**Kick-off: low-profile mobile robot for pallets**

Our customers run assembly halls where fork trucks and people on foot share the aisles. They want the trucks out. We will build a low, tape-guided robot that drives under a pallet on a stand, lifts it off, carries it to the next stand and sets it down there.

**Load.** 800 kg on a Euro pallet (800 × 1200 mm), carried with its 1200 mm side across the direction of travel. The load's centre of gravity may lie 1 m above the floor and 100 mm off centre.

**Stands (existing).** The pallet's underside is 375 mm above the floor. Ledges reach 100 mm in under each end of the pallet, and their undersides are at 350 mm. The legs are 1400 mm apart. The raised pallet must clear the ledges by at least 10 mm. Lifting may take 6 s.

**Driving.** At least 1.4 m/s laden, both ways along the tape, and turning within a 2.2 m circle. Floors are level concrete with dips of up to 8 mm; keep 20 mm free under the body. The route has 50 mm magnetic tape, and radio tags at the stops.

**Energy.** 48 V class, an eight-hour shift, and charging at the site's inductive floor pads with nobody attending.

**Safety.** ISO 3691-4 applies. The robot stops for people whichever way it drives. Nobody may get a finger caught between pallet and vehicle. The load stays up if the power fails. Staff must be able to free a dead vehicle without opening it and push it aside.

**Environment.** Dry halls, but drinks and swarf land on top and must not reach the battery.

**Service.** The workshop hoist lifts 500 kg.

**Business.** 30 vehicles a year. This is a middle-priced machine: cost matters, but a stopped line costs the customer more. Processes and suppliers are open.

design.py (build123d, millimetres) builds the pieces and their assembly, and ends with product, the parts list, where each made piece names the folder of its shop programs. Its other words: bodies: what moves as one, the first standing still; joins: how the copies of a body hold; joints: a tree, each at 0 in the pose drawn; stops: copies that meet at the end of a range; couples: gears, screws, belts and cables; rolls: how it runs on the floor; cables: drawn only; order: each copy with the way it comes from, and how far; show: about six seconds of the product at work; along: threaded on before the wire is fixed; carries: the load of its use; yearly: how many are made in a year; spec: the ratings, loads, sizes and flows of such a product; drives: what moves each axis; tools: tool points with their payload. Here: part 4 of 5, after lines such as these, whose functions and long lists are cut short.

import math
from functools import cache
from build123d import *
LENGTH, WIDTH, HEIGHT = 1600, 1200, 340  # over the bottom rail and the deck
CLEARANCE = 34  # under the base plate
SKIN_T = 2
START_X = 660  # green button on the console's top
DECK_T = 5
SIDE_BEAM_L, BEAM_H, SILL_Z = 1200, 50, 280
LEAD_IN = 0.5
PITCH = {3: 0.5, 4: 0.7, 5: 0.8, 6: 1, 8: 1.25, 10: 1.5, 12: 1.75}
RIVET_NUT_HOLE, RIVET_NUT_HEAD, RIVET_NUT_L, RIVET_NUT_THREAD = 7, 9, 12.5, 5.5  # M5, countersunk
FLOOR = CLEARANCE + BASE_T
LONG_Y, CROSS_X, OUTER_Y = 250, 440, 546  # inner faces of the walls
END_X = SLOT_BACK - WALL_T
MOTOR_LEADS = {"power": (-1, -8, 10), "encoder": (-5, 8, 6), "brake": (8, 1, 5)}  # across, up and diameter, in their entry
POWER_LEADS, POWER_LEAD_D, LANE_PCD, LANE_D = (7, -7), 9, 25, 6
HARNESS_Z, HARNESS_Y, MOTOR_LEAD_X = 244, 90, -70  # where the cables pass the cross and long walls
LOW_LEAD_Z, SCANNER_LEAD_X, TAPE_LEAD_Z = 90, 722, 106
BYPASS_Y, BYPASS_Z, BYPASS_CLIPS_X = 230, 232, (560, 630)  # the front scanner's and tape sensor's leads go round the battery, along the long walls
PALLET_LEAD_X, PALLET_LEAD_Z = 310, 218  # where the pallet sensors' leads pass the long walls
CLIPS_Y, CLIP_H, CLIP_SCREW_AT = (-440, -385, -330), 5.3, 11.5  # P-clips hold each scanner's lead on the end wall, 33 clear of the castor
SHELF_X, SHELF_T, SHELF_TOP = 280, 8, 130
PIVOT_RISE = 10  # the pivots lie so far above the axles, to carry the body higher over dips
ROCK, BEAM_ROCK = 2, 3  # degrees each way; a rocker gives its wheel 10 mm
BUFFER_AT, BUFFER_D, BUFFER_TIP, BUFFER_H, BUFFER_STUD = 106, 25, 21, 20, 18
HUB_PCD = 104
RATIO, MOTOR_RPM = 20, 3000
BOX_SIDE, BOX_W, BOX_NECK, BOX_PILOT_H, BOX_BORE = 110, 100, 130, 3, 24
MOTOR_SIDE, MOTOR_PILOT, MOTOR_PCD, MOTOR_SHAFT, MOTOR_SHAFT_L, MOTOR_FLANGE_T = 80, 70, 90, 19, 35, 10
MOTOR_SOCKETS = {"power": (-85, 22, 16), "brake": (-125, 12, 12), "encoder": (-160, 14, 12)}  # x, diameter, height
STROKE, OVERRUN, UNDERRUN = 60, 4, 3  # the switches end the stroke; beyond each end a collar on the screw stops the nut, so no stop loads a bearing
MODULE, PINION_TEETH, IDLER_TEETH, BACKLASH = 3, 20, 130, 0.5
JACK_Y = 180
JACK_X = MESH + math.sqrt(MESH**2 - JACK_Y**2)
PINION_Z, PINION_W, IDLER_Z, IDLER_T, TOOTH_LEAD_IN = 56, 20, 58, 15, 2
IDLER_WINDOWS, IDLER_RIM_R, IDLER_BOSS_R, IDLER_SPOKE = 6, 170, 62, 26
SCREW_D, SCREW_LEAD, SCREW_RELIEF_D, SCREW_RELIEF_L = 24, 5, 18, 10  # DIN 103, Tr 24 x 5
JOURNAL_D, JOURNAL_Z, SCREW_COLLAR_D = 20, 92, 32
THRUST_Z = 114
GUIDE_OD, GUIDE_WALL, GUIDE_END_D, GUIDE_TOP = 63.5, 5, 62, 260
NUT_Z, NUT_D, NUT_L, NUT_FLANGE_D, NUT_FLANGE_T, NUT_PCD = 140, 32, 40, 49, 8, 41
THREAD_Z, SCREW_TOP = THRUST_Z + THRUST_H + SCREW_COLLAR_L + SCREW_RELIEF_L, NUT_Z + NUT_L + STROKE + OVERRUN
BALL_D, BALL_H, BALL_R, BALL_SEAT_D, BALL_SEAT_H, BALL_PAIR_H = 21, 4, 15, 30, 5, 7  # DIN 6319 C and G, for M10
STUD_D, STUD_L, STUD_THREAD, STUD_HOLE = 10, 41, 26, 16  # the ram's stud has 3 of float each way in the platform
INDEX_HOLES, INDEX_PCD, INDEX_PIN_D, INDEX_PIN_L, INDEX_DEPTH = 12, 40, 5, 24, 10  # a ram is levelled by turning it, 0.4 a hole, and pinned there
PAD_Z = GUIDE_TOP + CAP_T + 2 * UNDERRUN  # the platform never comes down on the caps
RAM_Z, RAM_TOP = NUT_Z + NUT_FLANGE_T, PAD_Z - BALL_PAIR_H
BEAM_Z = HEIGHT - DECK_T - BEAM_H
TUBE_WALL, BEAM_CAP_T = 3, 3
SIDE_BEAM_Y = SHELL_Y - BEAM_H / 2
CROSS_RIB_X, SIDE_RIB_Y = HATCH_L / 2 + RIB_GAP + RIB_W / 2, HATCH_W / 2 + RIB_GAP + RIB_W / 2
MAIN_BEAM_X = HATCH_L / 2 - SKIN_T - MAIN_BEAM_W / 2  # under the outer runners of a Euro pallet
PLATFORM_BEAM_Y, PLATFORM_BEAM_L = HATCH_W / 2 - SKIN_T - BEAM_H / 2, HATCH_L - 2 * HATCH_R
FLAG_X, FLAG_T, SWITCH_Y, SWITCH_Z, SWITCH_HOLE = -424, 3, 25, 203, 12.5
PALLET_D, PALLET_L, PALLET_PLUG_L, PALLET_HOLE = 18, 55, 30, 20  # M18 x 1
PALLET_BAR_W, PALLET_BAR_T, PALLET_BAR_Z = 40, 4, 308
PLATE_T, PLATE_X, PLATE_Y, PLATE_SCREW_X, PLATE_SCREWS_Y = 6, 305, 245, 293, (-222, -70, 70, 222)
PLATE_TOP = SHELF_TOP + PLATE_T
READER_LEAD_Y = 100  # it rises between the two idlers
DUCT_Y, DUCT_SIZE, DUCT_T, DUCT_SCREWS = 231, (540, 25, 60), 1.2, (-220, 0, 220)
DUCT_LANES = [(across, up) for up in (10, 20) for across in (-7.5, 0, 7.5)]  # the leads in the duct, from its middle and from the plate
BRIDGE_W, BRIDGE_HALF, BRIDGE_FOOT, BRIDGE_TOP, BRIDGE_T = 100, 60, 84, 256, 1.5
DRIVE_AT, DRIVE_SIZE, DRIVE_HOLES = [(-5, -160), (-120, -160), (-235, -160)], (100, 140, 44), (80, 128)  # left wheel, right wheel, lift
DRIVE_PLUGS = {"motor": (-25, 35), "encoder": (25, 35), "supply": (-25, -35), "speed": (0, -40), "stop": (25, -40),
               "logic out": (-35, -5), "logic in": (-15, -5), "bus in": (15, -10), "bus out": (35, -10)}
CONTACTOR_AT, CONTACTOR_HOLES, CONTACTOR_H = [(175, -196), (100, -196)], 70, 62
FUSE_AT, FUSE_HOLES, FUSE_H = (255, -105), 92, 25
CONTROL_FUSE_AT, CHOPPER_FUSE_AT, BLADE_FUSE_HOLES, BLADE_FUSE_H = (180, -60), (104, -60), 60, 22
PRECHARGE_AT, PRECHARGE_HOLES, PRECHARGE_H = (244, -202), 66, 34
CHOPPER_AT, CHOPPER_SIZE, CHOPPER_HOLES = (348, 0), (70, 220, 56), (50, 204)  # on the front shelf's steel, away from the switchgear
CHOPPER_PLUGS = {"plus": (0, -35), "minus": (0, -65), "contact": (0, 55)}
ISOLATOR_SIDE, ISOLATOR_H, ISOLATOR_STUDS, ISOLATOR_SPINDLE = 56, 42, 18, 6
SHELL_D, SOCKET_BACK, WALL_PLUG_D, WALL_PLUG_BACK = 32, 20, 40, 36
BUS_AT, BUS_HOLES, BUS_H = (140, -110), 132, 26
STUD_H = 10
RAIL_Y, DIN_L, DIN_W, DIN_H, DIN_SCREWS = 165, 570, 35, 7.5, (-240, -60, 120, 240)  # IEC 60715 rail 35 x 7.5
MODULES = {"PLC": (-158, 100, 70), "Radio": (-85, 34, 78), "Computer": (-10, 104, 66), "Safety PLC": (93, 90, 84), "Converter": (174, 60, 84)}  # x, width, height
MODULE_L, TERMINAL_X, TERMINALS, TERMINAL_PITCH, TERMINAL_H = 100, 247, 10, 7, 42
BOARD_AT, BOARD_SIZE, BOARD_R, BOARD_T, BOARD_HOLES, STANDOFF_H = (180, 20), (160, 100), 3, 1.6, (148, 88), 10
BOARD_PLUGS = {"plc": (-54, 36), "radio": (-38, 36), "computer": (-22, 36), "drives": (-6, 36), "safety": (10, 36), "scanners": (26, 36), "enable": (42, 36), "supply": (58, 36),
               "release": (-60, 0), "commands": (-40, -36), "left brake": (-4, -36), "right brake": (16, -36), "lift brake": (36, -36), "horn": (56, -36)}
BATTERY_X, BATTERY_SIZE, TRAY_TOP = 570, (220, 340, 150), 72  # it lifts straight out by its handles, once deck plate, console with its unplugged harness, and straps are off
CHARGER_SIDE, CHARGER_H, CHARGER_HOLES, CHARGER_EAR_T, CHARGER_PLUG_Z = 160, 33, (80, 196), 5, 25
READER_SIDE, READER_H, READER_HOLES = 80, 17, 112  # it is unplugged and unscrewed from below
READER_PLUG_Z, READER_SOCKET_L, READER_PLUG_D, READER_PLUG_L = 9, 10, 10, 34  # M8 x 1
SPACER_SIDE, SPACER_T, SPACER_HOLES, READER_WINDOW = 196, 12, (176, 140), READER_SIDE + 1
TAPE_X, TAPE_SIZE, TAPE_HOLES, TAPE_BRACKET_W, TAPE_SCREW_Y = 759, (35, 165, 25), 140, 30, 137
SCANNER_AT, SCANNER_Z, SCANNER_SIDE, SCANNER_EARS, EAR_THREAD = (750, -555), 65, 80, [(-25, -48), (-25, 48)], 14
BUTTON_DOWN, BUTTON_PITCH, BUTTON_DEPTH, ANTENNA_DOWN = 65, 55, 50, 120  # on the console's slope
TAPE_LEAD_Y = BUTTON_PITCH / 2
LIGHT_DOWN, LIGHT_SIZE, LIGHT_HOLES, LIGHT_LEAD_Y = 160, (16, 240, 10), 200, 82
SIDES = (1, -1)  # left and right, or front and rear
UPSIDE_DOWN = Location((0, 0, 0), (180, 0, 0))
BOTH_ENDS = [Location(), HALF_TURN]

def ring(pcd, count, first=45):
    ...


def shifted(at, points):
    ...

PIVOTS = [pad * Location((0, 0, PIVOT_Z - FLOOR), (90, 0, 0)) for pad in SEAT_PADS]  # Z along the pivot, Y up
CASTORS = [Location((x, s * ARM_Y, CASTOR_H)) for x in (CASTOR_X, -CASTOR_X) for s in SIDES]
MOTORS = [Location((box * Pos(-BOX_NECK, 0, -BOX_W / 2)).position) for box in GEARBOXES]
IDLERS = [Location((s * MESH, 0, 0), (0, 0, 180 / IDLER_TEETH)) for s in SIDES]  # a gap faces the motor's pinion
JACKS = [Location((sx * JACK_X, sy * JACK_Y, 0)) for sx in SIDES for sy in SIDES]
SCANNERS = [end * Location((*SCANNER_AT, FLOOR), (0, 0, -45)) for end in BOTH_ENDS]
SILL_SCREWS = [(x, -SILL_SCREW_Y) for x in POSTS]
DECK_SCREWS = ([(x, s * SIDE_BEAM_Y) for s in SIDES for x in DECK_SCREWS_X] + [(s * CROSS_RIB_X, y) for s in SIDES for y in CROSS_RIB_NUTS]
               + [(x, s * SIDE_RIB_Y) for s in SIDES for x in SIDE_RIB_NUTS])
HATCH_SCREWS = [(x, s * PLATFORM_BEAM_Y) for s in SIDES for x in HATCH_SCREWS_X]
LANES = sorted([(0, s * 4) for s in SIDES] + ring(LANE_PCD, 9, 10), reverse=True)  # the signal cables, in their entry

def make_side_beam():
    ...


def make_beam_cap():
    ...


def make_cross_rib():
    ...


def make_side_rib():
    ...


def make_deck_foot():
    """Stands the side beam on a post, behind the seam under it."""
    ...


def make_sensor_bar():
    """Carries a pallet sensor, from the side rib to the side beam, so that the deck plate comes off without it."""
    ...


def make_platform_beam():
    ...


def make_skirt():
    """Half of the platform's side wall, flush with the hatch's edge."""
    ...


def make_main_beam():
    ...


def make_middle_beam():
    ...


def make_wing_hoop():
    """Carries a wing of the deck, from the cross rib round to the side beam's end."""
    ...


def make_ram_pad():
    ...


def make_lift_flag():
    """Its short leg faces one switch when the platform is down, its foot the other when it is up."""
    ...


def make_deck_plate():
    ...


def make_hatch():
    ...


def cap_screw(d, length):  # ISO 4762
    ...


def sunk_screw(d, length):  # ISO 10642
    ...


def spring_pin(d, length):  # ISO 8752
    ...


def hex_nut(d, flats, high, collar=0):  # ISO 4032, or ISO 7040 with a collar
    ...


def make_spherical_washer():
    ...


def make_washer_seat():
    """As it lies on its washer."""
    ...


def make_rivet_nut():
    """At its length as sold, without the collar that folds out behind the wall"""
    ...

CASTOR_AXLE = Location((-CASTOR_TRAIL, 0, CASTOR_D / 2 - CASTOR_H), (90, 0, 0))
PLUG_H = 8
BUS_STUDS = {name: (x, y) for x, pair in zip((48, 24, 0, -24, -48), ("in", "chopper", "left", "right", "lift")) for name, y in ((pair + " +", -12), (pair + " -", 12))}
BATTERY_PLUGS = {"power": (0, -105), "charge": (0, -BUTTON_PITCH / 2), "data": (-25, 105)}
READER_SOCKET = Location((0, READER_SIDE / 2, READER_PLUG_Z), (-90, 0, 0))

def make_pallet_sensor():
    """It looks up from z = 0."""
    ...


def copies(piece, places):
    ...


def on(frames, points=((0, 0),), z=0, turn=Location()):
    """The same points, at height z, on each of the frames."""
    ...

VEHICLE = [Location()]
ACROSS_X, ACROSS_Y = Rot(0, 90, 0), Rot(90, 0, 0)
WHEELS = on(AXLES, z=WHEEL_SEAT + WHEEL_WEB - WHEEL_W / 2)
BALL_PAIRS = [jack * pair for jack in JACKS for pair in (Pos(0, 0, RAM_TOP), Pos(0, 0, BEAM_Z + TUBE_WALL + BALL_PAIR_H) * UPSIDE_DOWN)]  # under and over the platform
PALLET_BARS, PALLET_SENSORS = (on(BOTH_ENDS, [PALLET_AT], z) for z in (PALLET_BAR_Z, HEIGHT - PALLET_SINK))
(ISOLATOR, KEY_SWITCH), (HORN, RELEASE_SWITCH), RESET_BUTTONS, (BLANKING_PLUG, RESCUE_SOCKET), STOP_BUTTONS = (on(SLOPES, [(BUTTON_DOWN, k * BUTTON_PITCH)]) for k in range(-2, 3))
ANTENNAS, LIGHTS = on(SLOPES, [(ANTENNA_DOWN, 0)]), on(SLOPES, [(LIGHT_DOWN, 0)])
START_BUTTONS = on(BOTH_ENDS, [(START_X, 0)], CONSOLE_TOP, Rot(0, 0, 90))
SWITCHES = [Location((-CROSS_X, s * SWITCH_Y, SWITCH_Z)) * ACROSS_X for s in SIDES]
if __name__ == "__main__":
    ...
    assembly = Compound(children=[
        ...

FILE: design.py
        *copies(cap_screw(4, 8), on(LIGHTS, [(0, s * LIGHT_HOLES / 2) for s in SIDES], -SKIN_T, UPSIDE_DOWN)),  # Light screw

        *copies(make_side_beam(), on(VEHICLE, [(0, s * SIDE_BEAM_Y) for s in SIDES], BEAM_Z, Rot(0, 0, 90))),  # Side beam
        *copies(make_beam_cap(), on(BOTH_ENDS, [(SIDE_BEAM_L / 2 - BEAM_CAP_T, s * SIDE_BEAM_Y) for s in SIDES], BEAM_Z + BEAM_H / 2, ACROSS_X)),  # Beam cap
        *copies(make_cross_rib(), on(BOTH_ENDS, [(CROSS_RIB_X, 0)], BEAM_Z)),  # Cross rib
        *copies(make_side_rib(), on(VEHICLE, [(0, s * SIDE_RIB_Y) for s in SIDES], BEAM_Z, Rot(0, 0, 90))),  # Side rib
        *copies(make_deck_foot(), on(BOTH_ENDS, SILL_SCREWS, SILL_Z)),  # Deck foot
        *copies(make_sensor_bar(), PALLET_BARS),  # Sensor bar
        *copies(make_pallet_sensor(), PALLET_SENSORS),  # Pallet sensor
        *copies(hex_nut(PALLET_D, 24, 4), on(PALLET_BARS, turn=UPSIDE_DOWN) + on(PALLET_BARS, z=PALLET_BAR_T)),  # Pallet sensor nut
        *copies(make_platform_beam(), on(VEHICLE, [(0, s * PLATFORM_BEAM_Y) for s in SIDES], BEAM_Z, Rot(0, 0, 90))),  # Platform beam
        *copies(make_skirt(), BOTH_ENDS),  # Skirt
        *copies(make_main_beam(), on(BOTH_ENDS, [(MAIN_BEAM_X, 0)], BEAM_Z)),  # Main beam
        Pos(0, 0, BEAM_Z) * make_middle_beam(),  # Middle beam-1
        *copies(make_wing_hoop(), [place * side for place in on(BOTH_ENDS, z=BEAM_Z + BEAM_H / 2) for side in (Location(), UPSIDE_DOWN)]),  # Wing hoop
        *copies(make_ram_pad(), on(BOTH_ENDS, [(JACK_X, s * JACK_Y) for s in SIDES], PAD_Z)),  # Ram pad
        Pos(FLAG_X, 0, BEAM_Z) * make_lift_flag(),  # Lift flag-1
        *copies(make_spherical_washer(), BALL_PAIRS),  # Spherical washer
        *copies(make_washer_seat(), BALL_PAIRS),  # Washer seat
        *copies(spring_pin(INDEX_PIN_D, INDEX_PIN_L), [jack * Pos(-math.copysign(INDEX_PCD / 2, jack.position.X), 0, RAM_TOP - INDEX_DEPTH + INDEX_PIN_L) for jack in JACKS]),  # Index pin
        *copies(hex_nut(STUD_D, 16, 8.4, 3), on(JACKS, z=BEAM_Z + TUBE_WALL + BALL_PAIR_H)),  # Ram nut
        Pos(0, 0, HEIGHT - DECK_T) * make_deck_plate(),  # Deck plate-1
        Pos(0, 0, HEIGHT - DECK_T) * make_hatch(),  # Hatch-1
        *copies(make_rivet_nut(), on(VEHICLE, DECK_SCREWS + HATCH_SCREWS, HEIGHT - DECK_T)),  # Rivet nut
        *copies(sunk_screw(5, 20), on(VEHICLE, DECK_SCREWS + HATCH_SCREWS, HEIGHT)),  # Deck screw
    ])


# ================================================================ cables
# Rails
#   51.2 V, 34 A, 100 A peak: battery, isolator on the front console, 80 A time-lag fuse, two contactors in series, distribution block, three servo drives
#     (25 mm2, then 10 mm2). The precharge unit (10 mm2, and its own 5 A fuse) bridges the second contactor, which closes only when the drives'
#     capacitors are full: 2.6 A at most.
#   59 V, 59 A peak: from the distribution block through a 30 A fuse to the brake chopper (10 mm2), which takes what braking gives back when the battery won't.
#     It takes 3.5 kW; a laden stop at peak torque gives 2.7 kW, falling to nothing in 0.8 s. Its contact goes to the safety PLC, and opens both contactors
#     if its transistor sticks or its resistor reaches 120 C.
#   51.2 V, 5 A: from the main fuse through a 10 A fuse to the converter, which the key switch turns on. The charging receiver feeds the battery's own 20 A port.
#   No rail passes 60 V, so the frame needs no earth.
#   24 V, 10 A: from the converter to the interface board. Its fused branches feed the PLC with light strips and sensors (0.8 A on 2 A), radio (0.2 on 1),
#     computer (1 on 3), the drives' logic and encoders (0.6 on 2), the safety PLC with coils, lamps and its sensors (0.8 on 3), both scanners (0.3 on 2),
#     the brakes (1.5 on 3) and the horn.
# Each motor (19 A, 57 A peak) and each encoder has its own cable to its servo drive; the drives hang on the PLC's CAN line and stay awake with the contactors open.
# Each brake (24 V, 0.5 A) and the horn have a driver on the interface board, which the PLC commands.
# Stop buttons, reset buttons, scanners, pallet sensors and lift switches go through the terminal rows to the safety PLC. It holds the coils of the contactors
#   and the precharge unit, the drives' safe stop inputs and the brakes' supply. It reads all three encoders, watches the speed and picks the scanners' fields
#   by speed and direction; at creep speed in a stand, they leave out the stand's legs.
#   The pallet sensors watch the gap between the deck and the pallet's overhang, one on each side. The lift does not sink, by program or by hand, while either
#   sees a runner nearer than 30 (a finger needs 25) or only one sees it; a stand holds the pallet 35 above the deck, and lets the platform go on down.
#   Up or down, the lift moves only while both scanners find nobody within arm's reach of the pallet.
#   The vehicle drives off raised only if both see a runner within 75, and each lift proves both against the encoder.
#   Every stop is of category 1: the motors brake to a standstill, then their torque is cut and the brakes fall in. A stop button or a fault then opens the contactors too.
# The release switch on the rear console, held to one side, opens both wheels' brakes without any controller, from the board's 24 V; held to the other,
#   from a 24 V pack in the rescue socket. The lift's brake stays on.
# Start buttons, key switch, light strips, tape sensors and the battery's data go through the terminal rows to the PLC; the tag reader goes there directly.
# An antenna on each console has its own coaxial lead to the radio.
# All that lies over the battery is plugged, at the battery and at two sockets in the front cross wall, and comes away with the console;
#   the charger's lead folds back. The front scanner's and tape sensor's leads go round the battery and stay as they are.
BEND = 3.6  # diameters
DUCT_STEP = 45  # a lead enters the duct so far from its plug
RED, JET, MOTOR_CABLE, DATA, SAFETY, SIGNAL = "#c0281e rubber", "black rubber", "#e07818 rubber", "#2f8f4a rubber", "#e8c020 rubber", "grey rubber"


def lead(d, finish, *corners, starts_on="frame"):
    """A cable along straight runs, with a round bend at each corner."""
    corners = [Vector(c) for c in corners]
    ways = [(b - a).normalized() for a, b in zip(corners, corners[1:])]
    stations = [(corners[0], ways[0])]
    for corner, before, after in zip(corners[1:], ways, ways[1:]):
        half = math.radians(before.get_angle(after)) / 2
        leg, sag = BEND * d * math.tan(half), BEND * d * (1 / math.cos(half) - 1)
        middle = [(corner + (after - before).normalized() * sag, (before + after).normalized())] if half > 0.4 else []
        stations += [(corner - before * leg, before), *middle, (corner + after * leg, after)]
    stations.append((corners[-1], ways[-1]))
    return {"d": d, "finish": finish, "through": [[starts_on if k == 0 else "frame", [round(c, 1) for c in at], [round(c, 3) for c in along]] for k, (at, along) in enumerate(stations)]}


def above(at, z):
    return Vector(at.X, at.Y, z)


def arch(d, finish, start, end, z):
    """Up from one terminal, across at height z, and down to the other. z leaves out the body's PIVOT_RISE."""
    z += PIVOT_RISE
    return lead(d, finish, start, above(start, z), above(end, z), end)


def bridged(d, finish, start, end, x):
    """Across the middle of the control plate, tied down on the bridge."""
    z = BRIDGE_TOP + d / 2
    return lead(d, finish, start, above(start, z), *[(x, s * (BRIDGE_HALF + 10), z) for s in SIDES], above(end, z), end)


def duct_end(plug, z, sign, lane):
    """From a plug, over at height z and down to a lane of the duct, along which it goes on toward sign."""
    across, up = lane
    drop = Vector(plug.X + sign * DUCT_STEP, DUCT_Y + across, z)
    return [plug, above(plug, z), drop, above(drop, PLATE_TOP + up)]


def ducted(d, finish, start, start_z, end, end_z, lane):
    sign = math.copysign(1, end.X - start.X)
    return lead(d, finish, *duct_end(start, start_z, sign, lane), *reversed(duct_end(end, end_z, -sign, lane)))


def on_plate(at, offset, height):
    return Vector(at[0] + offset[0], at[1] + offset[1], PLATE_TOP + height)


def beside(stud, x, y):
    """A thin lead's lug, under a thick one's on the same stud."""
    return stud + Vector(x, y, -4)


def drive_plug(i, name, aside=0):
    return on_plate(DRIVE_AT[i], DRIVE_PLUGS[name], DRIVE_SIZE[2] + PLUG_H) + Vector(0, aside, 0)


def bus_stud(name):
    return on_plate(BUS_AT, BUS_STUDS[name], BUS_H + STUD_H)


def board_plug(name):
    return on_plate(BOARD_AT, BOARD_PLUGS[name], STANDOFF_H + BOARD_T)


def module_plug(name, along, side=-1):
    x, _, high = MODULES[name]
    return on_plate((x, RAIL_Y), (along, side * 35), DIN_H + high + 4)


def terminal(i, number, side=-1):
    """Counted from the end of the rail."""
    return on_plate((SIDES[i] * TERMINAL_X, RAIL_Y), (SIDES[i] * ((TERMINALS - 1) / 2 - number) * TERMINAL_PITCH, side * 14), DIN_H + TERMINAL_H)


def motor_socket(i, name):
    x, _, high = MOTOR_SOCKETS[name]
    return MOTORS[i].position + Vector(x, 0, MOTOR_SIDE / 2 + high)


def battery_plug(name, side=-1, aside=0):
    x, y = BATTERY_PLUGS[name]
    return Vector(BATTERY_X + x + side * 25, y + aside, HARNESS_Z)


def behind(fitting, depth=BUTTON_DEPTH, across=0):
    return (fitting * Pos(0, across, -depth)).position


def out_of(fitting, depth=BUTTON_DEPTH, across=0, run=18):
    """A lead leaves a panel fitting straight backward."""
    return behind(fitting, depth, across), behind(fitting, depth + run, across)


FUSE_IN, FUSE_OUT = (on_plate(FUSE_AT, (0, s * 25), FUSE_H + STUD_H) for s in SIDES)
(CONTROL_FUSE_IN, CONTROL_FUSE_OUT), (CHOPPER_FUSE_IN, CHOPPER_FUSE_OUT) = (
    [on_plate(at, (s * 15, 0), BLADE_FUSE_H + STUD_H) for s in SIDES] for at in (CONTROL_FUSE_AT, CHOPPER_FUSE_AT))
ISOLATOR_OUT, ISOLATOR_IN = (out_of(ISOLATOR, ISOLATOR_H + STUD_H, s * ISOLATOR_STUDS) for s in SIDES)
CONTACTOR_OUT, CONTACTOR_IN, CONTACTOR_COIL = ([on_plate(at, offset, CONTACTOR_H + STUD_H) for at in CONTACTOR_AT] for offset in ((0, 15), (0, -15), (-19, 0)))
PRECHARGE_OUT, PRECHARGE_IN, PRECHARGE_COIL = (on_plate(PRECHARGE_AT, offset, PRECHARGE_H + STUD_H) for offset in ((12, 16), (12, -16), (-16, 0)))
CHOPPER_PLUS, CHOPPER_MINUS, CHOPPER_CONTACT = (Vector(*at, SHELF_TOP + CHOPPER_SIZE[2] + STUD_H) for at in shifted(CHOPPER_AT, CHOPPER_PLUGS.values()))
CHARGER_PLUG = Vector(BATTERY_X + CHARGER_SIDE / 2 + 14, BATTERY_PLUGS["charge"][1], CLEARANCE + CHARGER_PLUG_Z)
READER_PLUG = Vector(0, READER_SIDE / 2 + READER_PLUG_L, CLEARANCE + READER_PLUG_Z)
PLUS_Y, MINUS_Y = (y - HARNESS_Y for y in POWER_LEADS)
ON_BRIDGE = BRIDGE_TOP + 6.5  # over the leads that lie across it
RISER_X = 712  # between the battery and the end wall
PLUG_X, SOCKET_X = CROSS_X + WALL_PLUG_BACK, CROSS_X - SOCKET_BACK  # where the leads enter the plugs at the front cross wall, and leave the sockets

cables = [
    lead(POWER_LEAD_D, RED, battery_plug("power", 1, -6), battery_plug("power", 1, -6) + Vector(18, 0, 0), *reversed(ISOLATOR_IN)),
    lead(POWER_LEAD_D, RED, *ISOLATOR_OUT, (615, PLUS_Y, HARNESS_Z), (PLUG_X, PLUS_Y, HARNESS_Z)),
    lead(POWER_LEAD_D, JET, battery_plug("power", aside=MINUS_Y - BATTERY_PLUGS["power"][1]), (PLUG_X, MINUS_Y, HARNESS_Z)),
    lead(POWER_LEAD_D, RED, (SOCKET_X, PLUS_Y, HARNESS_Z), (FUSE_IN.X, PLUS_Y, HARNESS_Z), FUSE_IN),
    lead(POWER_LEAD_D, JET, (SOCKET_X, MINUS_Y, HARNESS_Z), (bus_stud("in -").X, MINUS_Y, HARNESS_Z), bus_stud("in -")),
    lead(9, JET, CHARGER_PLUG, (RISER_X, CHARGER_PLUG.Y, CHARGER_PLUG.Z), (RISER_X, CHARGER_PLUG.Y, HARNESS_Z), battery_plug("charge", 1)),
    arch(9, RED, FUSE_OUT, CONTACTOR_IN[0], 234),
    arch(9, RED, CONTACTOR_OUT[0], CONTACTOR_IN[1], 234),
    arch(9, RED, CONTACTOR_OUT[1], bus_stud("in +"), 234),
    arch(6, RED, beside(CONTACTOR_OUT[0], 6, -8), PRECHARGE_IN, 218),
    arch(6, RED, PRECHARGE_OUT, beside(bus_stud("in +"), 6, -6), 194),
    arch(6, RED, bus_stud("chopper +"), CHOPPER_FUSE_IN, 198),
    arch(6, RED, CHOPPER_FUSE_OUT, CHOPPER_PLUS, 210),
    lead(6, JET, bus_stud("chopper -"), above(bus_stud("chopper -"), 220), (200, -72, 220), above(CHOPPER_MINUS, 220), CHOPPER_MINUS),
    arch(4, SAFETY, CHOPPER_CONTACT, module_plug("Safety PLC", 14, 1), 262),
    arch(6, RED, bus_stud("left +"), drive_plug(0, "supply", -4), 214),
    arch(6, JET, bus_stud("left -"), drive_plug(0, "supply", 4), 214),
    arch(6, RED, bus_stud("right +"), drive_plug(1, "supply", -4), 254),
    arch(6, JET, bus_stud("right -"), drive_plug(1, "supply", 4), 202),
    arch(6, RED, bus_stud("lift +"), drive_plug(2, "supply", -4), 210),
    arch(6, JET, bus_stud("lift -"), drive_plug(2, "supply", 4), 210),
    arch(10, MOTOR_CABLE, motor_socket(2, "power"), drive_plug(2, "motor"), 270),
    arch(6, DATA, motor_socket(2, "encoder"), drive_plug(2, "encoder"), 250),
    lead(5, SIGNAL, motor_socket(2, "brake"), above(motor_socket(2, "brake"), ON_BRIDGE), *[(x, 16, ON_BRIDGE) for x in (motor_socket(2, "power").X, BOARD_AT[0])],
         above(board_plug("lift brake"), ON_BRIDGE), board_plug("lift brake")),
    arch(6, RED, beside(FUSE_OUT, -6, 6), CONTROL_FUSE_IN, 182),
    arch(4, RED, CONTROL_FUSE_OUT, module_plug("Converter", 22), 242),
    arch(4, JET, beside(bus_stud("in -"), -5, 5), module_plug("Converter", 14), 246),
    arch(6, RED, module_plug("Converter", 2), board_plug("supply"), 254),
    arch(4, RED, board_plug("plc"), module_plug("PLC", 22), 254),
    arch(4, RED, board_plug("radio"), module_plug("Radio", -10), 258),
    arch(4, RED, board_plug("computer"), module_plug("Computer", 40), 222),
    arch(4, RED, board_plug("safety"), module_plug("Safety PLC", 30), 238),
    arch(4, RED, board_plug("scanners"), terminal(0, 9), 202),
    arch(4, SAFETY, board_plug("release") + Vector(-2.5, 0, 0), terminal(0, 8), 230),
    arch(4, SAFETY, board_plug("enable"), module_plug("Safety PLC", 38), 238),
    arch(5, SIGNAL, board_plug("commands"), module_plug("PLC", 8), 258),
    arch(4, RED, board_plug("drives"), drive_plug(0, "logic in"), 242),
    *[arch(4, RED, drive_plug(i, "logic out"), drive_plug(i + 1, "logic in"), 194) for i in (0, 1)],

    arch(4, SAFETY, module_plug("Safety PLC", 22), PRECHARGE_COIL, 258),
    arch(4, SAFETY, module_plug("Safety PLC", 15), CONTACTOR_COIL[0], 246),
    arch(4, SAFETY, module_plug("Safety PLC", 8), CONTACTOR_COIL[1], 246),
    *[bridged(4, SAFETY, module_plug("Safety PLC", -8 * k), drive_plug(k // 2, name), 40 - 16 * k) for k, name in enumerate(len(DRIVE_AT) * ("stop", "speed"))],
    arch(5, DATA, module_plug("PLC", -10), drive_plug(2, "bus in"), 258),
    arch(5, DATA, drive_plug(2, "bus out"), drive_plug(1, "bus in"), 198),
    arch(5, DATA, drive_plug(1, "bus out"), drive_plug(0, "bus in"), 198),
    arch(5, DATA, module_plug("PLC", 24, 1), module_plug("Computer", -10, 1), 250),
    arch(5, DATA, module_plug("Radio", -2), module_plug("Computer", -30), 250),
    arch(5, DATA, module_plug("Computer", 30, 1), module_plug("Safety PLC", -10, 1), 250),
    arch(7, SAFETY, terminal(0, 8, 1), module_plug("Safety PLC", 30, 1), 250),
    arch(7, SIGNAL, terminal(1, 8, 1), module_plug("PLC", -10, 1), 234),
    ducted(7, SIGNAL, terminal(0, 4, 1), 216, module_plug("PLC", 4, 1), 248, DUCT_LANES[4]),
    ducted(7, SAFETY, terminal(1, 4, 1), 224, module_plug("Safety PLC", -30, 1), 260, DUCT_LANES[3]),
    ducted(4, SIGNAL, terminal(1, 2, 1), 208, module_plug("Converter", 0, 1), 248, DUCT_LANES[0]),
    ducted(5, SAFETY, terminal(1, 0, 1), 220, terminal(0, 0, 1), 212, DUCT_LANES[1]),  # scanner supply and brake release, from row to row
    lead(5, DATA, READER_PLUG, *[(0, SPACER_SIDE / 2 + 22, z) for z in (READER_PLUG.Z, 75)], *[(0, READER_LEAD_Y, z) for z in (110, ON_BRIDGE)],
         above(module_plug("PLC", 40), ON_BRIDGE), module_plug("PLC", 40)),
    lead(4, RED, *out_of(RESCUE_SOCKET, 16, run=88), *reversed(out_of(RELEASE_SWITCH, across=6, run=26))),
]

# the motors' cables: along the rocker toward its pivot, then through the long wall, whose entry grips them
for i, s in enumerate(SIDES):
    for name, finish, end in (("power", MOTOR_CABLE, drive_plug(i, "motor")), ("encoder", DATA, drive_plug(i, "encoder")), ("brake", SIGNAL, board_plug(("left brake", "right brake")[i]))):
        across, up, d = MOTOR_LEADS[name]
        start, x, z = motor_socket(i, name), MOTOR_LEAD_X + across, HARNESS_Z + up
        past_bridge = [(BRIDGE_W, -BRIDGE_HALF - (8, 20)[i], z)] if name == "brake" else []
        cables.append(lead(d, finish, start, above(start, z), (x, start.Y + s * across, z), (x, (-BRIDGE_HALF - 8, -215)[i], z), *past_bridge, above(end, z), end,
                           starts_on=("left rocker", "right rocker")[i]))


def lane_at(lane, x):
    across, up = LANES[lane]
    return Vector(x, HARNESS_Y + across, HARNESS_Z + up)


def inward(i, lane, d, finish, outside, inside):
    """Each end's cables go side by side to the cross wall: through the entry at the rear, by plug and socket at the front. Points given in plan lie at the lane's height."""
    wall = lane_at(lane, (PLUG_X + 14, -CROSS_X - 36)[i])
    outside = [*[Vector(*p, wall.Z) if len(tuple(p)) == 2 else p for p in outside], wall]
    runs = ([[*outside, lane_at(lane, PLUG_X)], [lane_at(lane, SOCKET_X), *inside]], [outside + inside])[i]
    return [lead(d, finish, *run) for run in runs]


def to_terminal(i, number, d, finish, *start):
    end = terminal(i, number)
    turn = lane_at(number + 1, end.X)
    return inward(i, number + 1, d, finish, start, [turn, above(end, turn.Z), end])


def scanner_way(i):
    """From its plug along the end wall, and in through the long wall."""
    s, plug = SIDES[i], SCANNERS[i] * Pos(-SCANNER_SIDE / 2 - 8, 0, LOW_LEAD_Z - FLOOR)
    clipped = [(s * (END_X - CLIP_H), s * y, LOW_LEAD_Z) for y in (CLIPS_Y[0] - 18, CLIPS_Y[-1] + 20)]
    return [plug.position, (plug * Pos(-16, 0)).position, *clipped, *[(s * SCANNER_LEAD_X, -s * y, LOW_LEAD_Z) for y in (LONG_Y + 25, LONG_Y - 40)]]


def tape_way(i):
    """Up from its plug, and in through the end wall."""
    s = SIDES[i]
    return [(s * x, s * TAPE_LEAD_Y, z) for x, z in ((TAPE_X, CLEARANCE + TAPE_SIZE[2] + 8), (TAPE_X, TAPE_LEAD_Z), (RISER_X, TAPE_LEAD_Z))]


def round_battery(s):
    """Along the long wall on that side in its clips, up, and in through the cross wall."""
    rise = CROSS_X + 50
    return [*[(x, s * (LONG_Y - CLIP_H), LOW_LEAD_Z) for x in (BYPASS_CLIPS_X[-1] + 30, rise)], (rise, s * BYPASS_Y, BYPASS_Z)]


def pallet_way(i):
    """Down from its plug, under the platform's skirt to the long wall."""
    s, plug = SIDES[i], behind(PALLET_SENSORS[i], PALLET_L + PALLET_PLUG_L)
    return [plug, above(plug, PALLET_LEAD_Z), (s * PALLET_LEAD_X, -s * (LONG_Y + 40), PALLET_LEAD_Z)]


def down_to(end, z):
    return [above(end, z), end]


for i, s in enumerate(SIDES):
    radio, turn, lane = module_plug("Radio", s * 4 - 6, 1), lane_at(0, s * (PLATE_X - 10)), DUCT_LANES[2]
    cables += [
        *to_terminal(i, (0, 7)[i], 6, SAFETY, *out_of(STOP_BUTTONS[i]), (s * 590, s * 76)),
        *to_terminal(i, (4, 2)[i], 5, SIGNAL, *out_of(RESET_BUTTONS[i]), (s * 590, -s * 4)),
        *to_terminal(i, 3, 5, SIGNAL, behind(START_BUTTONS[i]), (s * START_X, 0), (s * 560, -s * 8)),
        *to_terminal(i, (2, 4)[i], 4, SIGNAL, *out_of(LIGHTS[i], 6, LIGHT_LEAD_Y, 45), (s * RISER_X, s * LIGHT_LEAD_Y), (s * 640, s * LIGHT_LEAD_Y), (s * 590, s * 60)),
        *inward(i, 0, 4, JET, [*out_of(ANTENNAS[i], 16), (s * 696, s * 40, 201), (s * 696, s * 40), (s * 640, s * 40)],
                [turn, *duct_end(Vector(turn.X, radio.Y), turn.Z, -s, lane)[1:], *reversed(duct_end(radio, 260, s, lane))]),
    ]
horn = lane_at(-1, PLATE_X)
cables += [
    *inward(0, -1, 4, SIGNAL, [*out_of(HORN, run=14), (640, -BUTTON_PITCH, 268), (540, -BUTTON_PITCH / 2, 268)], [horn, *down_to(board_plug("horn"), horn.Z)]),
    *to_terminal(0, 1, 5, DATA, battery_plug("data"), battery_plug("data") - Vector(8, 0, 0)),
    lead(6, SAFETY, *scanner_way(0), *round_battery(-1), (PLATE_X - 10, -BYPASS_Y, BYPASS_Z), (PLATE_X - 10, 0, BYPASS_Z), (terminal(0, 6).X, 70, BYPASS_Z), *down_to(terminal(0, 6), BYPASS_Z)),
    lead(5, DATA, *tape_way(0), (RISER_X, LONG_Y - 30, LOW_LEAD_Z), *round_battery(1), (PLATE_X, BYPASS_Y, BYPASS_Z), *down_to(terminal(0, 6, 1), BYPASS_Z)),
    lead(5, SAFETY, *pallet_way(0), (PALLET_LEAD_X, -110, PALLET_LEAD_Z), (PALLET_LEAD_X, 0, 208), (terminal(0, 7).X, 80, 208), *down_to(terminal(0, 7), 208)),
    lead(5, SAFETY, *pallet_way(1), (-PALLET_LEAD_X, 205, PALLET_LEAD_Z), (-290, 165, 236), *down_to(terminal(1, 6, 1), 236)),
    *to_terminal(1, 0, 6, SAFETY, *scanner_way(1), *[(x, LONG_Y - 40, 262) for x in (-SCANNER_LEAD_X, -606)], (-520, 150, 262)),
    *to_terminal(1, 8, 5, DATA, *tape_way(1), (-RISER_X, -TAPE_LEAD_Y), (-600, -TAPE_LEAD_Y)),
    *to_terminal(1, 1, 5, SIGNAL, *out_of(KEY_SWITCH)),
    *to_terminal(1, 5, 5, SAFETY, *out_of(RELEASE_SWITCH, across=-6)),
]
for switch, s, number, reach in zip(SWITCHES, SIDES, (6, 9), (40, 24)):
    cables += to_terminal(1, number, 4, SAFETY, *out_of(switch, 44, run=reach), (-CROSS_X - 44 - reach, s * SWITCH_Y))


# ================================================================ the product
S355, S235, DC01, C45, CRMO = "structural steel S355", "mild steel S235", "steel DC01", "steel C45", "alloy steel 42CrMo4"
AL_BAR, AL_SHEET, POM = "aluminium 6061-T6", "aluminium 5052-H32", "acetal (POM)"
ORANGE, BLACK, SATIN, BLACKENED, GREY = "#e0481a paint", "black paint", "#2b2d30 paint", "blackened steel", "light grey plastic"
X, Y, Z = (1, 0, 0), (0, 1, 0), (0, 0, 1)
HANDS = ("left", "right")
CORNERS = ("front left", "front right", "rear left", "rear right")
ENDS = ("front", "rear")


def way(axis, sign=1):
    return [sign * c for c in axis]


def point(place):
    return list(place.position)


def of(name, unit, each=1):
    """The copies that belong to one of several equal units, counted from 0."""
    return [f"{name}-{unit * each + k + 1}" for k in range(each)]


def every(name, count):
    return of(name, 0, count)


def made(material, finish, *names, **more):
    return {name: {"folder": name.lower().replace(" ", "_"), "material": material, "finish": finish, **more} for name in names}


def standard(size, *names, **more):
    return {name: {"bought": size, **more} for name in names}


def unit(title, **parts):
    """A bought unit. Each part is (material, finish, grams), and its threads if it has any."""
    return {name.replace("_", " "): {"bought": title, "material": material, "finish": finish, "grams": grams, **({"threads": threads} if threads else {})}
            for name, (material, finish, grams, *threads) in parts.items()}


def thread(male, d, start, end, pitch=None):
    return {"male": male, "d": d, "pitch": pitch or PITCH[d], "from": list(start), "to": list(end)}


PANEL_BEZEL = ("PA6", "black plastic", 14, thread(True, 22, (0, 0, 0), (0, 0, -12), 1.5))
PANEL_NUT = ("PA6", "black plastic", 2, thread(False, 22, (0, 0, -SKIN_T), (0, 0, -SKIN_T - 5), 1.5))


def panel_fitting(title, name):
    return unit(title, **{f"{name} bezel": PANEL_BEZEL, f"{name} nut": PANEL_NUT, f"{name} contacts": ("PA6", "dark grey plastic", 32)})


STOP_UNIT, PUSH_UNIT = "emergency stop button 22 mm, 40 mm head, 2 NC, 24 V 3 A", "push button 22 mm, lit, 1 NO, 24 V 3 A"
KEY_UNIT, HORN_UNIT = "key switch 22 mm, 2 NO, 60 V DC 6 A", "panel sounder 22 mm, 24 V 30 mA, 90 dB"
RELEASE_UNIT, SOCKET_UNIT = "key switch 22 mm, three positions, springs back to the middle, 2 NO, 24 V 3 A", "panel socket 22 mm, two poles, keyed, 24 V 5 A"
ISOLATOR_UNIT, ANTENNA_UNIT = "lockable isolator switch 80 V DC 150 A, panel mount 22 mm with two M5 ears, terminal boots", "puck antenna 2.4 and 5 GHz, panel mount 22 mm"
CONSOLE_UNIT = "bayonet connector, flanged socket and plug, keyed, 26 contacts 5 A and one coaxial"
POWER_UNIT = "bayonet connector, flanged socket and plug, keyed, touch-proof, two poles 80 V DC 120 A, for 25 mm2"
BATTERY_UNIT = "lithium iron phosphate battery 51.2 V 40 Ah, 120 A peak, with protection board, thermistors and two folding handles"
pieces = {
    **made(S355, BLACK, "Base plate", "Jack shelf", "Seat pad", "Beam pad", "Lifting lug", "Rocker arm", "Castor beam", "Pivot shaft", "Castor pad"),
    **made(S235, BLACK, "Long wall", "Cross wall", "End wall", "Outer wall", "Cover bracket"),
    **made(S355, BLACKENED, "Pivot seat", "Guide tube", "Stop collar", "Stop disc", "Pinion disc", "Torque arm"),
    **made(C45, BLACKENED, "Wheel housing", "Bearing spacer", "Idler post"),
    **made(CRMO, BLACKENED, "Wheel axle", "Jack pinion", "Motor pinion"),
    **made(C45, "bright steel", "Idler gear"),
    **made(C45, "bright steel", "Ram", threads=[thread(True, STUD_D, (0, 0, RAM_TOP - RAM_Z + STUD_L - STUD_THREAD), (0, 0, RAM_TOP - RAM_Z + STUD_L))]),
    **made(C45, "bright steel", "Lift screw", threads=[thread(True, SCREW_D, (0, 0, THREAD_Z), (0, 0, SCREW_TOP), SCREW_LEAD)]),
    **made("phosphor bronze", "bronze", "Lift nut", threads=[thread(False, SCREW_D, (0, 0, 0), (0, 0, NUT_L), SCREW_LEAD)]),
    **made(AL_BAR, "aluminium", "Jack cup", "Idler hub", "Idler pillar", "Scanner block"),
    **made(AL_SHEET, "aluminium", "Control plate", "Tape bracket", "Battery tray"),
    **made(POM, "black plastic", "Guide cap", "Reader spacer", "Charger panel"),
    **made(DC01, "zinc steel", "Wheel guard", "Battery strap", "Cable bridge"),
    **made("FR4", "green plastic", "Interface board"),
    **made(S235, ORANGE, "End rail", "Wheel cover", "Side beam", "Beam cap", "Cross rib", "Side rib", "Deck foot", "Sensor bar"),
    **made(S235, ORANGE, "Platform beam", "Main beam", "Middle beam", "Ram pad", "Lift flag"),
    **made(S355, ORANGE, "Wing hoop"),
    **made(DC01, ORANGE, "Side shell", "Console", "Skirt"),
    **made(AL_SHEET, SATIN, "Deck plate", "Hatch"),

    **standard("ISO4762 M3x6", "Board screw"),
    **standard("ISO4762 M4x8", "Sensor screw", "Duct screw", "Light screw", "Socket screw"),
    **standard("ISO4762 M4x10", "Switchgear screw", "Chopper screw"),
    **standard("ISO4762 M4x16", "Nut screw"),
    **standard("ISO4762 M5x16", "Scanner screw", "Charger screw", "Panel screw"),
    **standard("ISO4762 M6x10", "Strap screw"),
    **standard("ISO4762 M6x12", "Post screw"),
    **standard("ISO4762 M6x16", "Pinion screw", "Plate screw"),
    **standard("ISO4762 M6x20", "Motor screw", "Idler screw", "Jack screw", "Block screw"),
    **standard("ISO4762 M8x16", "Wheel screw"),
    **standard("ISO4762 M8x20", "Gearbox screw", "Stop screw", "Housing screw"),
    **standard("ISO4762 M8x40", "Pillar screw"),
    **standard("ISO4762 M10x16", "Castor screw"),
    **standard("ISO4762 M10x30", "Seat screw"),
    **standard("ISO4762 M10x50", "Torque bolt"),
    **standard("ISO7380 M4x16", "Spacer screw"),
    **standard("ISO7380 M5x8", "Guard screw", "DIN rail screw", "Bracket screw", "Console screw", "Clip screw"),
    **standard("ISO7380 M8x16", "Torque arm screw"),
    **standard("hex flange bolt M6 x 10, class 8.8, zinc plated, DIN 6921", "Rail screw", "Shell screw", material="steel, class 8.8", finish="zinc steel", grams=7.1,
               threads=[thread(True, 6, (0, 0, -2), (0, 0, -10))]),
    **standard("hex flange bolt M6 x 16, class 8.8, zinc plated, DIN 6921", "Sill screw", material="steel, class 8.8", finish="zinc steel", grams=8.4,
               threads=[thread(True, 6, (0, 0, -2), (0, 0, -16))]),
    **standard("ISO10642 M5x20", "Deck screw", finish=BLACKENED),
    **standard("ISO10642 M5x10", "Cover screw", finish=ORANGE),
    **standard("ISO10642 M5x16", "Reader screw"),
    **standard("STUD M5x16", "Console stud"),  # both consoles have them, flush outside; only the front one's are used
    **standard("ISO7040 M5", "Stud nut"),
    **standard("ISO7040 M10", "Ram nut", "Torque nut"),
    **standard("CLINCH M5", "Clinch nut", "Cover nut"),
    **standard("CLINCH M6", "Frame nut"),
    **unit("spherical washer set DIN 6319 C and G, 10.5, hardened", Spherical_washer=("steel", BLACKENED, 5), Washer_seat=("steel", BLACKENED, 21)),
    **unit("slotted spring pin ISO 8752 5 x 24, heavy duty, 17.54 kN", Index_pin=("spring steel", BLACKENED, 2.2)),
    **unit("slotted spring pin ISO 8752 5 x 28, heavy duty, 17.54 kN", Stop_pin=("spring steel", BLACKENED, 2.6)),
    **unit("rubber-metal bush 10 x 24 x 15, inner sleeve 29 long", Torque_bush=("steel and rubber", "zinc steel", 40)),
    **unit("P-clip 6 mm, band 12 wide, rubber-lined steel, M5", Clip_band=("zinc steel", "zinc steel", 4.4), Clip_liner=("rubber", "black rubber", 0.7)),
    **unit("blind rivet nut M5, countersunk head, sheet 1.5-4, steel",
           Rivet_nut=("zinc steel", "zinc steel", 1.7, thread(False, 5, (0, 0, RIVET_NUT_THREAD - RIVET_NUT_L), (0, 0, -RIVET_NUT_L)))),
    **unit("self-adhesive foam tape 30 x 5, cut 100 long", Foam_pad=("foam", "black rubber", 2)),
    **unit("self-adhesive closed-cell EPDM foam strip 12 x 12, cut 360 long", Console_seal=("foam", "black rubber", 7)),
    **standard("ISO2338 6x16", "Seat dowel"),
    **standard("ISO2338 5x12", "Scanner dowel"),
    **standard("BEARING 6205", *[f"{where} bearing {which} ring" for where in ("Pivot", "Wheel", "Idler") for which in ("inner", "outer")]),
    **standard("BEARING 6204", "Jack bearing inner ring", "Jack bearing outer ring"),
    **unit("thrust ball bearing 51104, 20 x 35 x 10", Thrust_housing_washer=("bearing steel 100Cr6", "ground steel", 14.4),
           Thrust_balls=("bearing steel 100Cr6", "bright steel", 9.8), Thrust_shaft_washer=("bearing steel 100Cr6", "ground steel", 14.8)),
    **unit("wrapped composite bush 50 x 55 x 40", Guide_bush=("mild steel strip with sintered bronze and PTFE lining", "tin-plated steel", 124)),
    **standard("bore circlip DIN 472 52 x 2, groove 55 x 2.15", "Housing circlip", "Idler circlip", material="spring steel", finish=BLACKENED, grams=8.8, flexible=True),
    **unit("parallel key DIN6885 A 8 x 7 x 50, steel C45", Gearbox_key=(C45, "bright steel", 21)),
    **unit("parallel key DIN6885 A 5 x 5 x 25, steel C45", Pinion_key=(C45, "bright steel", 4.7)),
    **{f"{name} cable entry": {"bought": f"push-in rubber cable entry 40, 4 mm panel, slit, with strain relief for {ways} cables", "material": "rubber", "finish": "black rubber",
                               "grams": 12, "flexible": True} for name, ways in (("Motor", len(MOTOR_LEADS)), ("Signal", len(LANES)))},
    **unit(CONSOLE_UNIT, Console_socket=("PA6", "black plastic", 45), Console_plug=("PA6", "black plastic", 50)),
    **unit(POWER_UNIT, Power_socket=("PA6", "black plastic", 85), Power_plug=("PA6", "#e07818 plastic", 90)),
    **standard("push-in rubber grommet 20 x 15, 4 mm panel", "Small grommet", material="rubber", finish="black rubber", grams=2.3, flexible=True),
    **standard("push-in rubber grommet 20 x 6, 6 mm panel", "Plate grommet", material="rubber", finish="black rubber", grams=4, flexible=True),
    **unit("rubber foot with stud 25 x 20, M6 x 18", Buffer_stud=("zinc steel", "zinc steel", 9.9, thread(True, 6, (0, 0, 0), (0, 0, BUFFER_STUD))),
           Buffer_rubber=("rubber", "black rubber", 9)),
    **unit("brass hexagon pillar M3 x 10 with a 6 mm stud",
           Standoff=("brass", "brass", 2.2, thread(True, 3, (0, 0, -0.75), (0, 0, -6)), thread(False, 3, (0, 0, STANDOFF_H), (0, 0, 4)))),

    **unit("heavy swivel castor 125 x 40, polyurethane, 400 kg, plate 135 x 110", Castor_plate=("steel", "zinc steel", 1050), Castor_fork=("steel", "zinc steel", 1150),
           Castor_centre=("cast iron", "grey paint", 1300), Castor_tread=("polyurethane", "#9a5a24 plastic", 175)),
    **unit("flanged drive wheel 200 x 50, polyurethane 92 Shore A, 900 kg", Wheel_centre=("steel", "grey paint", 2400), Wheel_tread=("polyurethane", "#9a5a24 plastic", 520)),
    **unit("right-angle planetary gearbox 20:1, 140 N m, hollow shaft 24, sealed, greased for life",
           Gearbox_case=("aluminium", "dark grey paint", 3900, *[thread(False, 8, (x, y, 0), (x, y, -19)) for x, y in ring(HUB_PCD, 4)],
                         *[thread(False, 6, (-BOX_NECK, y, z - BOX_W / 2), (16 - BOX_NECK, y, z - BOX_W / 2)) for y, z in ring(MOTOR_PCD, 4)]),
           Gearbox_output=("steel", "bright steel", 1200), Gearbox_input=("steel", "bright steel", 400)),
    **unit("brushless servo motor 48 V 750 W, 2.4 N m, 7.2 peak, 3000 rpm, with 24 V spring brake 3.2 N m and safe multi-turn encoder",
           Motor_case=("aluminium", "black paint", 1900), Motor_brake=("steel", "black paint", 800),
           Motor_encoder=("aluminium", "dark grey paint", 200), Motor_rotor=("steel", "bright steel", 950)),
    **unit("servo drive 48 V DC, 25 A, 70 A peak, 24 V logic supply, CANopen, safe stop 1, safe torque off, encoder output", Servo_drive=("aluminium", "dark grey paint", 600)),
    **unit("DC contactor 80 V 150 A, coil 24 V 3 W, with mirror contact", Contactor=("PA6", "black plastic", 430)),
    **unit("bolt-down time-lag fuse 80 V DC 80 A in its holder", Main_fuse=("PA6", "black plastic", 160)),
    **unit("blade fuse 80 V DC 10 A in its holder", Control_fuse=("PA6", "black plastic", 45)),
    **unit("blade fuse 80 V DC 30 A in its holder", Chopper_fuse=("PA6", "black plastic", 50)),
    **unit("precharge relay 80 V DC 10 A, coil 24 V 1 W, with a 5 A fuse and a 22 ohm 50 W resistor in series", Precharge_unit=("PA6", "black plastic", 180)),
    **unit("brake chopper 48 V, switches in at 59 V, with a 1 ohm resistor, 200 W, 3.5 kW peak, thermal switch 120 C and fault contact",
           Brake_chopper=("aluminium", "aluminium", 1200)),
    **unit(ISOLATOR_UNIT, Isolator=("PA6", "black plastic", 220, thread(True, 22, (0, 0, -SKIN_T), (0, 0, 10), 1.5)), Isolator_nut=PANEL_NUT,
           Isolator_handle=("PA6", "#c0281e plastic", 22)),
    **unit("two-pole distribution block 80 V 150 A", Distribution_block=("PA6", "black plastic", 380)),
    **unit("DIN rail 35 x 7.5, 570 long", DIN_rail=("steel", "zinc steel", 190)),
    **unit("slotted wiring duct 25 x 60, 540 long", Cable_duct=("PVC", GREY, 100)),
    **unit("compact PLC 24 V 8 W, CANopen, for DIN rail", PLC=("PC", GREY, 420)),
    **unit("wireless LAN client 24 V 5 W, two antenna sockets, for DIN rail", Radio=("PC", GREY, 200)),
    **unit("fanless computer 24 V 25 W, for DIN rail", Computer=("aluminium", "dark grey paint", 750)),
    **unit("safety PLC 24 V 6 W, with speed and direction monitor for three encoders, for DIN rail", Safety_PLC=("PC", "#e8c020 plastic", 450)),
    **unit("DC-DC converter 48 V to 24 V 240 W, remote on and off, for DIN rail", Converter=("aluminium", "aluminium", 650)),
    **unit("row of 10 plug-in terminals, 12 poles each, 4 A, for DIN rail", Terminal_row=("PA6", GREY, 150)),
    **unit(BATTERY_UNIT, Battery=("steel", "dark grey paint", 22000)),
    **unit("inductive charging receiver 58 V 20 A", Charger=("PA6", "black plastic", 1900)),
    **unit("RFID tag reader 24 V 2 W, IP67", Tag_reader=("PBT", "#e8c020 plastic", 180, thread(True, 8, point(READER_SOCKET), point(READER_SOCKET * Pos(0, 0, READER_SOCKET_L)), 1))),
    **unit("moulded cable plug M8 x 1, straight, four poles, IP67", Reader_plug=("TPU", "black plastic", 6, thread(False, 8, (0, 0, 2), (0, 0, READER_SOCKET_L), 1))),
    **unit("photoelectric sensor M18 x 1, background suppression, 1 to 200 mm, two switch points, 24 V 1 W, IP67",
           Pallet_sensor=("stainless steel", "black plastic", 70, thread(True, PALLET_D, (0, 0, -LEAD_IN), (0, 0, -PALLET_L), 1)),
           Pallet_sensor_nut=("brass", "nickel", 8, thread(False, PALLET_D, (0, 0, 0), (0, 0, 4), 1))),
    **unit("magnetic tape sensor 24 V 1 W, CANopen", Tape_sensor=("aluminium", "black paint", 250, *[
        thread(False, 4, (0, s * TAPE_HOLES / 2, TAPE_SIZE[2]), (0, s * TAPE_HOLES / 2, TAPE_SIZE[2] - 10)) for s in SIDES])),
    **unit("safety laser scanner 270 degrees, 5 m, switched field sets, 24 V 4 W", Scanner_body=("aluminium", "black paint", 480), Scanner_head=("PC", "black plastic", 190)),
    **unit("inductive proximity switch M12 x 1, 24 V, range 4 mm", Lift_switch=("brass", "nickel", 30, thread(True, 12, (0, 0, -36), (0, 0, CROSS_X + FLAG_X - 2), 1)),
           Switch_nut=("brass", "nickel", 4, thread(False, 12, (0, 0, 0), (0, 0, 4), 1))),
    **panel_fitting(STOP_UNIT, "Stop button"), **unit(STOP_UNIT, Stop_button_head=("PA6", "#d01818 plastic", 18)),
    **panel_fitting(PUSH_UNIT, "Push button"), **unit(PUSH_UNIT, Start_button_cap=("PC", "#20b050 plastic", 2), Reset_button_cap=("PC", "#2050c0 plastic", 2)),
    **panel_fitting(KEY_UNIT, "Key switch"), **unit(KEY_UNIT, Key_switch_lock=("brass", "nickel", 25)),
    **unit(HORN_UNIT, Horn=PANEL_BEZEL, Horn_nut=PANEL_NUT),
    **panel_fitting(RELEASE_UNIT, "Release switch"), **unit(RELEASE_UNIT, Release_switch_lock=("brass", "nickel", 25)),
    **unit(SOCKET_UNIT, Rescue_socket=PANEL_BEZEL, Rescue_socket_nut=PANEL_NUT),
    **unit("blanking plug 22 mm", Blanking_plug=("PA6", "black plastic", 9, PANEL_BEZEL[-1]), Blanking_plug_nut=PANEL_NUT),
    **unit(ANTENNA_UNIT, Antenna=("ABS", "black plastic", 40, PANEL_BEZEL[-1]), Antenna_nut=PANEL_NUT),
    **unit("LED signal strip 240 x 16, three colours, two segments, 24 V 3 W", Light_strip=("PC", "white plastic", 45, *[
        thread(False, 4, (0, s * LIGHT_HOLES / 2, 0), (0, s * LIGHT_HOLES / 2, 7.5)) for s in SIDES])),
}


def parts(unit_no, *names):
    """One unit's copies; a name may come with the number that each unit has."""
    return [copy for name in names for copy in (of(name, unit_no) if isinstance(name, str) else of(name[0], unit_no, name[1]))]


ARMS = ["Rocker arm-1", "Rocker arm-2", "Castor beam-1"]
ARM_BODIES = ["left rocker", "right rocker", "castor beam"]
ARM_CASTORS, ARM_RANGES = [[0], [1], [2, 3]], [ROCK, ROCK, BEAM_ROCK]
GEAR_MOTOR = ("Gearbox case", "Motor case", "Motor brake", "Motor encoder", ("Motor screw", 4))
PLATFORM_FRAME = every("Platform beam", 2) + every("Main beam", 2) + ["Middle beam-1", "Lift flag-1"] + every("Ram pad", 4) + every("Skirt", 2)
(DECK_NUTS, HATCH_NUTS), (DECK_FIXINGS, HATCH_FIXINGS) = (
    (every(name, len(DECK_SCREWS)), every(name, len(DECK_SCREWS + HATCH_SCREWS))[len(DECK_SCREWS):]) for name in ("Rivet nut", "Deck screw"))
BALL_PAIR = ("Spherical washer", "Washer seat")
FRAME_NUTS, FOAM_PADS = every("Frame nut", 16), every("Foam pad", 12)

bodies = {"frame": ["Base plate-1"]}
joints, stops, couples, joins = [], [], [], []


def add_body(name, copies_of_it, on_body, at, axis, **more):
    bodies[name] = copies_of_it
    joints.append({"name": name, "type": "hinge", "on": on_body, "moves": name, "at": point(at), "axis": list(axis), **more})


for i, (arm, body) in enumerate(zip(ARMS, ARM_BODIES)):
    riders = [arm] + parts(i, "Pivot shaft", ("Pivot bearing inner ring", 2), ("Buffer stud", 2), ("Buffer rubber", 2))
    riders += [copy for k in ARM_CASTORS[i] for copy in parts(k, "Castor pad", "Castor plate", ("Castor screw", 4))]
    if i < len(HANDS):
        riders += parts(i, "Wheel housing", ("Wheel bearing outer ring", 2), "Housing circlip", ("Housing screw", 4), *GEAR_MOTOR,
                        "Torque arm", ("Torque arm screw", 4), "Torque bush", "Torque bolt", "Torque nut")
    add_body(body, riders, "frame", PIVOTS[i], Y if i < len(HANDS) else way(X, -1), range=[-ARM_RANGES[i], ARM_RANGES[i]],
             holds_by="load")  # the floor under its two wheels holds it
    stops += [{"joint": body, "at": s * ARM_RANGES[i], "between": [buffer, "Base plate-1"]} for s, buffer in zip(SIDES, of("Buffer rubber", i, 2))]
    for k in ARM_CASTORS[i]:
        add_body(f"{CORNERS[k]} swivel", of("Castor fork", k), body, CASTORS[k], Z)
        add_body(f"{CORNERS[k]} castor", parts(k, "Castor centre", "Castor tread"), f"{CORNERS[k]} swivel", CASTORS[k] * CASTOR_AXLE, Y)

for i, hand in enumerate(HANDS):
    add_body(f"{hand} wheel", parts(i, "Wheel axle", ("Wheel bearing inner ring", 2), ("Bearing spacer", 2), "Gearbox key", "Gearbox output", "Wheel centre", "Wheel tread",
                                    ("Wheel screw", 6), "Stop disc", "Stop screw"), ARM_BODIES[i], WHEELS[i], Y)
    add_body(f"{hand} rotor", parts(i, "Motor rotor", "Gearbox input"), ARM_BODIES[i], MOTORS[i], X)
    couples.append({"follows": f"{hand} rotor", "drive": f"{hand} wheel", "ratio": SIDES[i] * RATIO, "between": parts(i, "Gearbox input", "Gearbox output"), "unit": True})

bodies["platform"] = PLATFORM_FRAME + ["Hatch-1"] + HATCH_NUTS + HATCH_FIXINGS + [
    copy for k in range(len(JACKS)) for copy in parts(k, "Ram", "Lift nut", ("Nut screw", 4), "Index pin", "Ram nut", *[(name, 2) for name in BALL_PAIR])]
joints.append({"name": "lift", "type": "slide", "on": "frame", "moves": "platform", "at": [JACK_X, JACK_Y, GUIDE_TOP], "axis": list(Z), "range": [-UNDERRUN, STROKE + OVERRUN]})
stops += [{"joint": "lift", "at": -UNDERRUN, "between": ["Lift nut-1", "Lift screw-1"]}, {"joint": "lift", "at": STROKE + OVERRUN, "between": ["Lift nut-1", "Stop collar-1"]}]
for k, corner in enumerate(CORNERS):
    add_body(f"{corner} screw", parts(k, "Lift screw", "Thrust shaft washer", "Jack bearing inner ring", "Pinion key", "Jack pinion", "Pinion disc", "Pinion screw",
                                      "Stop collar", "Stop pin"), "frame", JACKS[k] * Pos(0, 0, JOURNAL_Z), Z)
    add_body(f"{corner} cage", of("Thrust balls", k), "frame", JACKS[k] * Pos(0, 0, THRUST_Z), Z)
for i, end in enumerate(ENDS):
    add_body(f"{end} idler", parts(i, "Idler gear", "Idler hub", ("Idler screw", IDLER_WINDOWS), ("Idler bearing outer ring", 2), "Idler circlip"),
             "frame", IDLERS[i] * Pos(0, 0, IDLER_Z), Z)
add_body("lift pinion", ["Motor pinion-1", "Gearbox key-3", "Gearbox output-3", "Stop disc-3", "Stop screw-3"], "frame", Pos(0, 0, PINION_Z), Z)
add_body("lift rotor", ["Motor rotor-3", "Gearbox input-3"], "frame", MOTORS[2], X)
# The motor turns the gears and these lift the platform; the couples are listed from the platform back to the motor
couples += [{"follows": f"{corner} screw", "drive": "lift", "ratio": -360 / SCREW_LEAD, "between": parts(k, "Lift screw", "Lift nut")} for k, corner in enumerate(CORNERS)]
couples += [{"follows": f"{ENDS[k // 2]} idler", "drive": f"{corner} screw", "ratio": -PINION_TEETH / IDLER_TEETH, "between": of("Idler gear", k // 2) + of("Jack pinion", k)}
            for k, corner in enumerate(CORNERS)]
couples += [{"follows": "lift pinion", "drive": f"{end} idler", "ratio": -IDLER_TEETH / PINION_TEETH, "between": ["Motor pinion-1"] + of("Idler gear", i)} for i, end in enumerate(ENDS)]
couples.append({"follows": "lift rotor", "drive": "lift pinion", "ratio": RATIO, "between": ["Gearbox input-3", "Gearbox output-3"], "unit": True})


def join(kind, some, others):
    """Pair by pair, or each to the one."""
    joins.extend([a, others[k * len(others) // len(some)], kind] for k, a in enumerate(some))


# Every screw that goes into a tapped hole has medium threadlocker, which is not listed as a join
# MAG fillet welds, stitched along the walls
join("weld", [f"{wall} wall-{k}" for wall in ("Long", "Cross", "End", "Outer") for k in (1, 2)] + every("Seat pad", 2) + ["Beam pad-1"] + every("Cover bracket", 4), ["Base plate-1"])
for wall in every("Long wall", 2):
    join("weld", every("Cross wall", 2) + every("End wall", 2) + every("Jack shelf", 2), [wall])
join("weld", every("Jack shelf", 2), every("Cross wall", 2))
for wall in every("Outer wall", 2):
    join("weld", every("Cross wall", 2), [wall])
join("weld", 2 * every("Seat pad", 2), every("Long wall", 2) + ["Outer wall-2", "Outer wall-1"])
join("weld", ["Cross wall-2"] + every("Long wall", 2), ["Beam pad-1"])
join("weld", every("Lifting lug", 4), 2 * every("Long wall", 2))
join("weld", every("Lifting lug", 4), every("Cross wall", 2))
join("weld", every("Pivot shaft", 3), ARMS)
join("weld", every("Castor pad", 4), ARMS + ARMS[2:])
for beam in every("Side beam", 2) + every("Side rib", 2):
    join("weld", every("Cross rib", 2), [beam])
join("weld", every("Deck foot", 8), ["Side beam-2", "Side beam-1"])
join("weld", 2 * every("Sensor bar", 2), ["Side rib-2", "Side rib-1", "Side beam-2", "Side beam-1"])
join("weld", every("Beam cap", 4), ["Side beam-1", "Side beam-2", "Side beam-2", "Side beam-1"])
join("weld", every("Wing hoop", 4), every("Cross rib", 2))
join("weld", every("Wing hoop", 4), every("Beam cap", 4))
for beam in every("Platform beam", 2):
    join("weld", every("Main beam", 2) + ["Middle beam-1"], [beam])
for skirt, beam in zip(every("Skirt", 2), ("Platform beam-2", "Platform beam-1")):
    join("weld", every("Main beam", 2) + [beam], [skirt])
join("weld", every("Ram pad", 4), every("Main beam", 2))
join("weld", ["Lift flag-1"], ["Main beam-2"])
join("press", every("Seat dowel", 6), every("Seat pad", 2) + ["Beam pad-1"])
join("press", ["Isolator handle-1"], ["Isolator-1"])
join("press", every("Torque bush", 2), every("Rocker arm", 2))
join("press", every("Index pin", 4), every("Ram", 4))
join("press", 2 * every("Stop pin", 4), every("Lift screw", 4) + every("Stop collar", 4))
join("press", every("Scanner dowel", 4), ["Base plate-1"])
join("press", every("Pivot bearing outer ring", 6), every("Pivot seat", 6))
join("press", every("Pivot bearing inner ring", 6), every("Pivot shaft", 3))
join("press", every("Wheel bearing inner ring", 4), every("Wheel axle", 2))
join("press", every("Idler bearing outer ring", 4), every("Idler hub", 2))
join("press", every("Jack bearing outer ring", 4), every("Jack cup", 4))
join("press", every("Jack bearing inner ring", 4), every("Lift screw", 4))
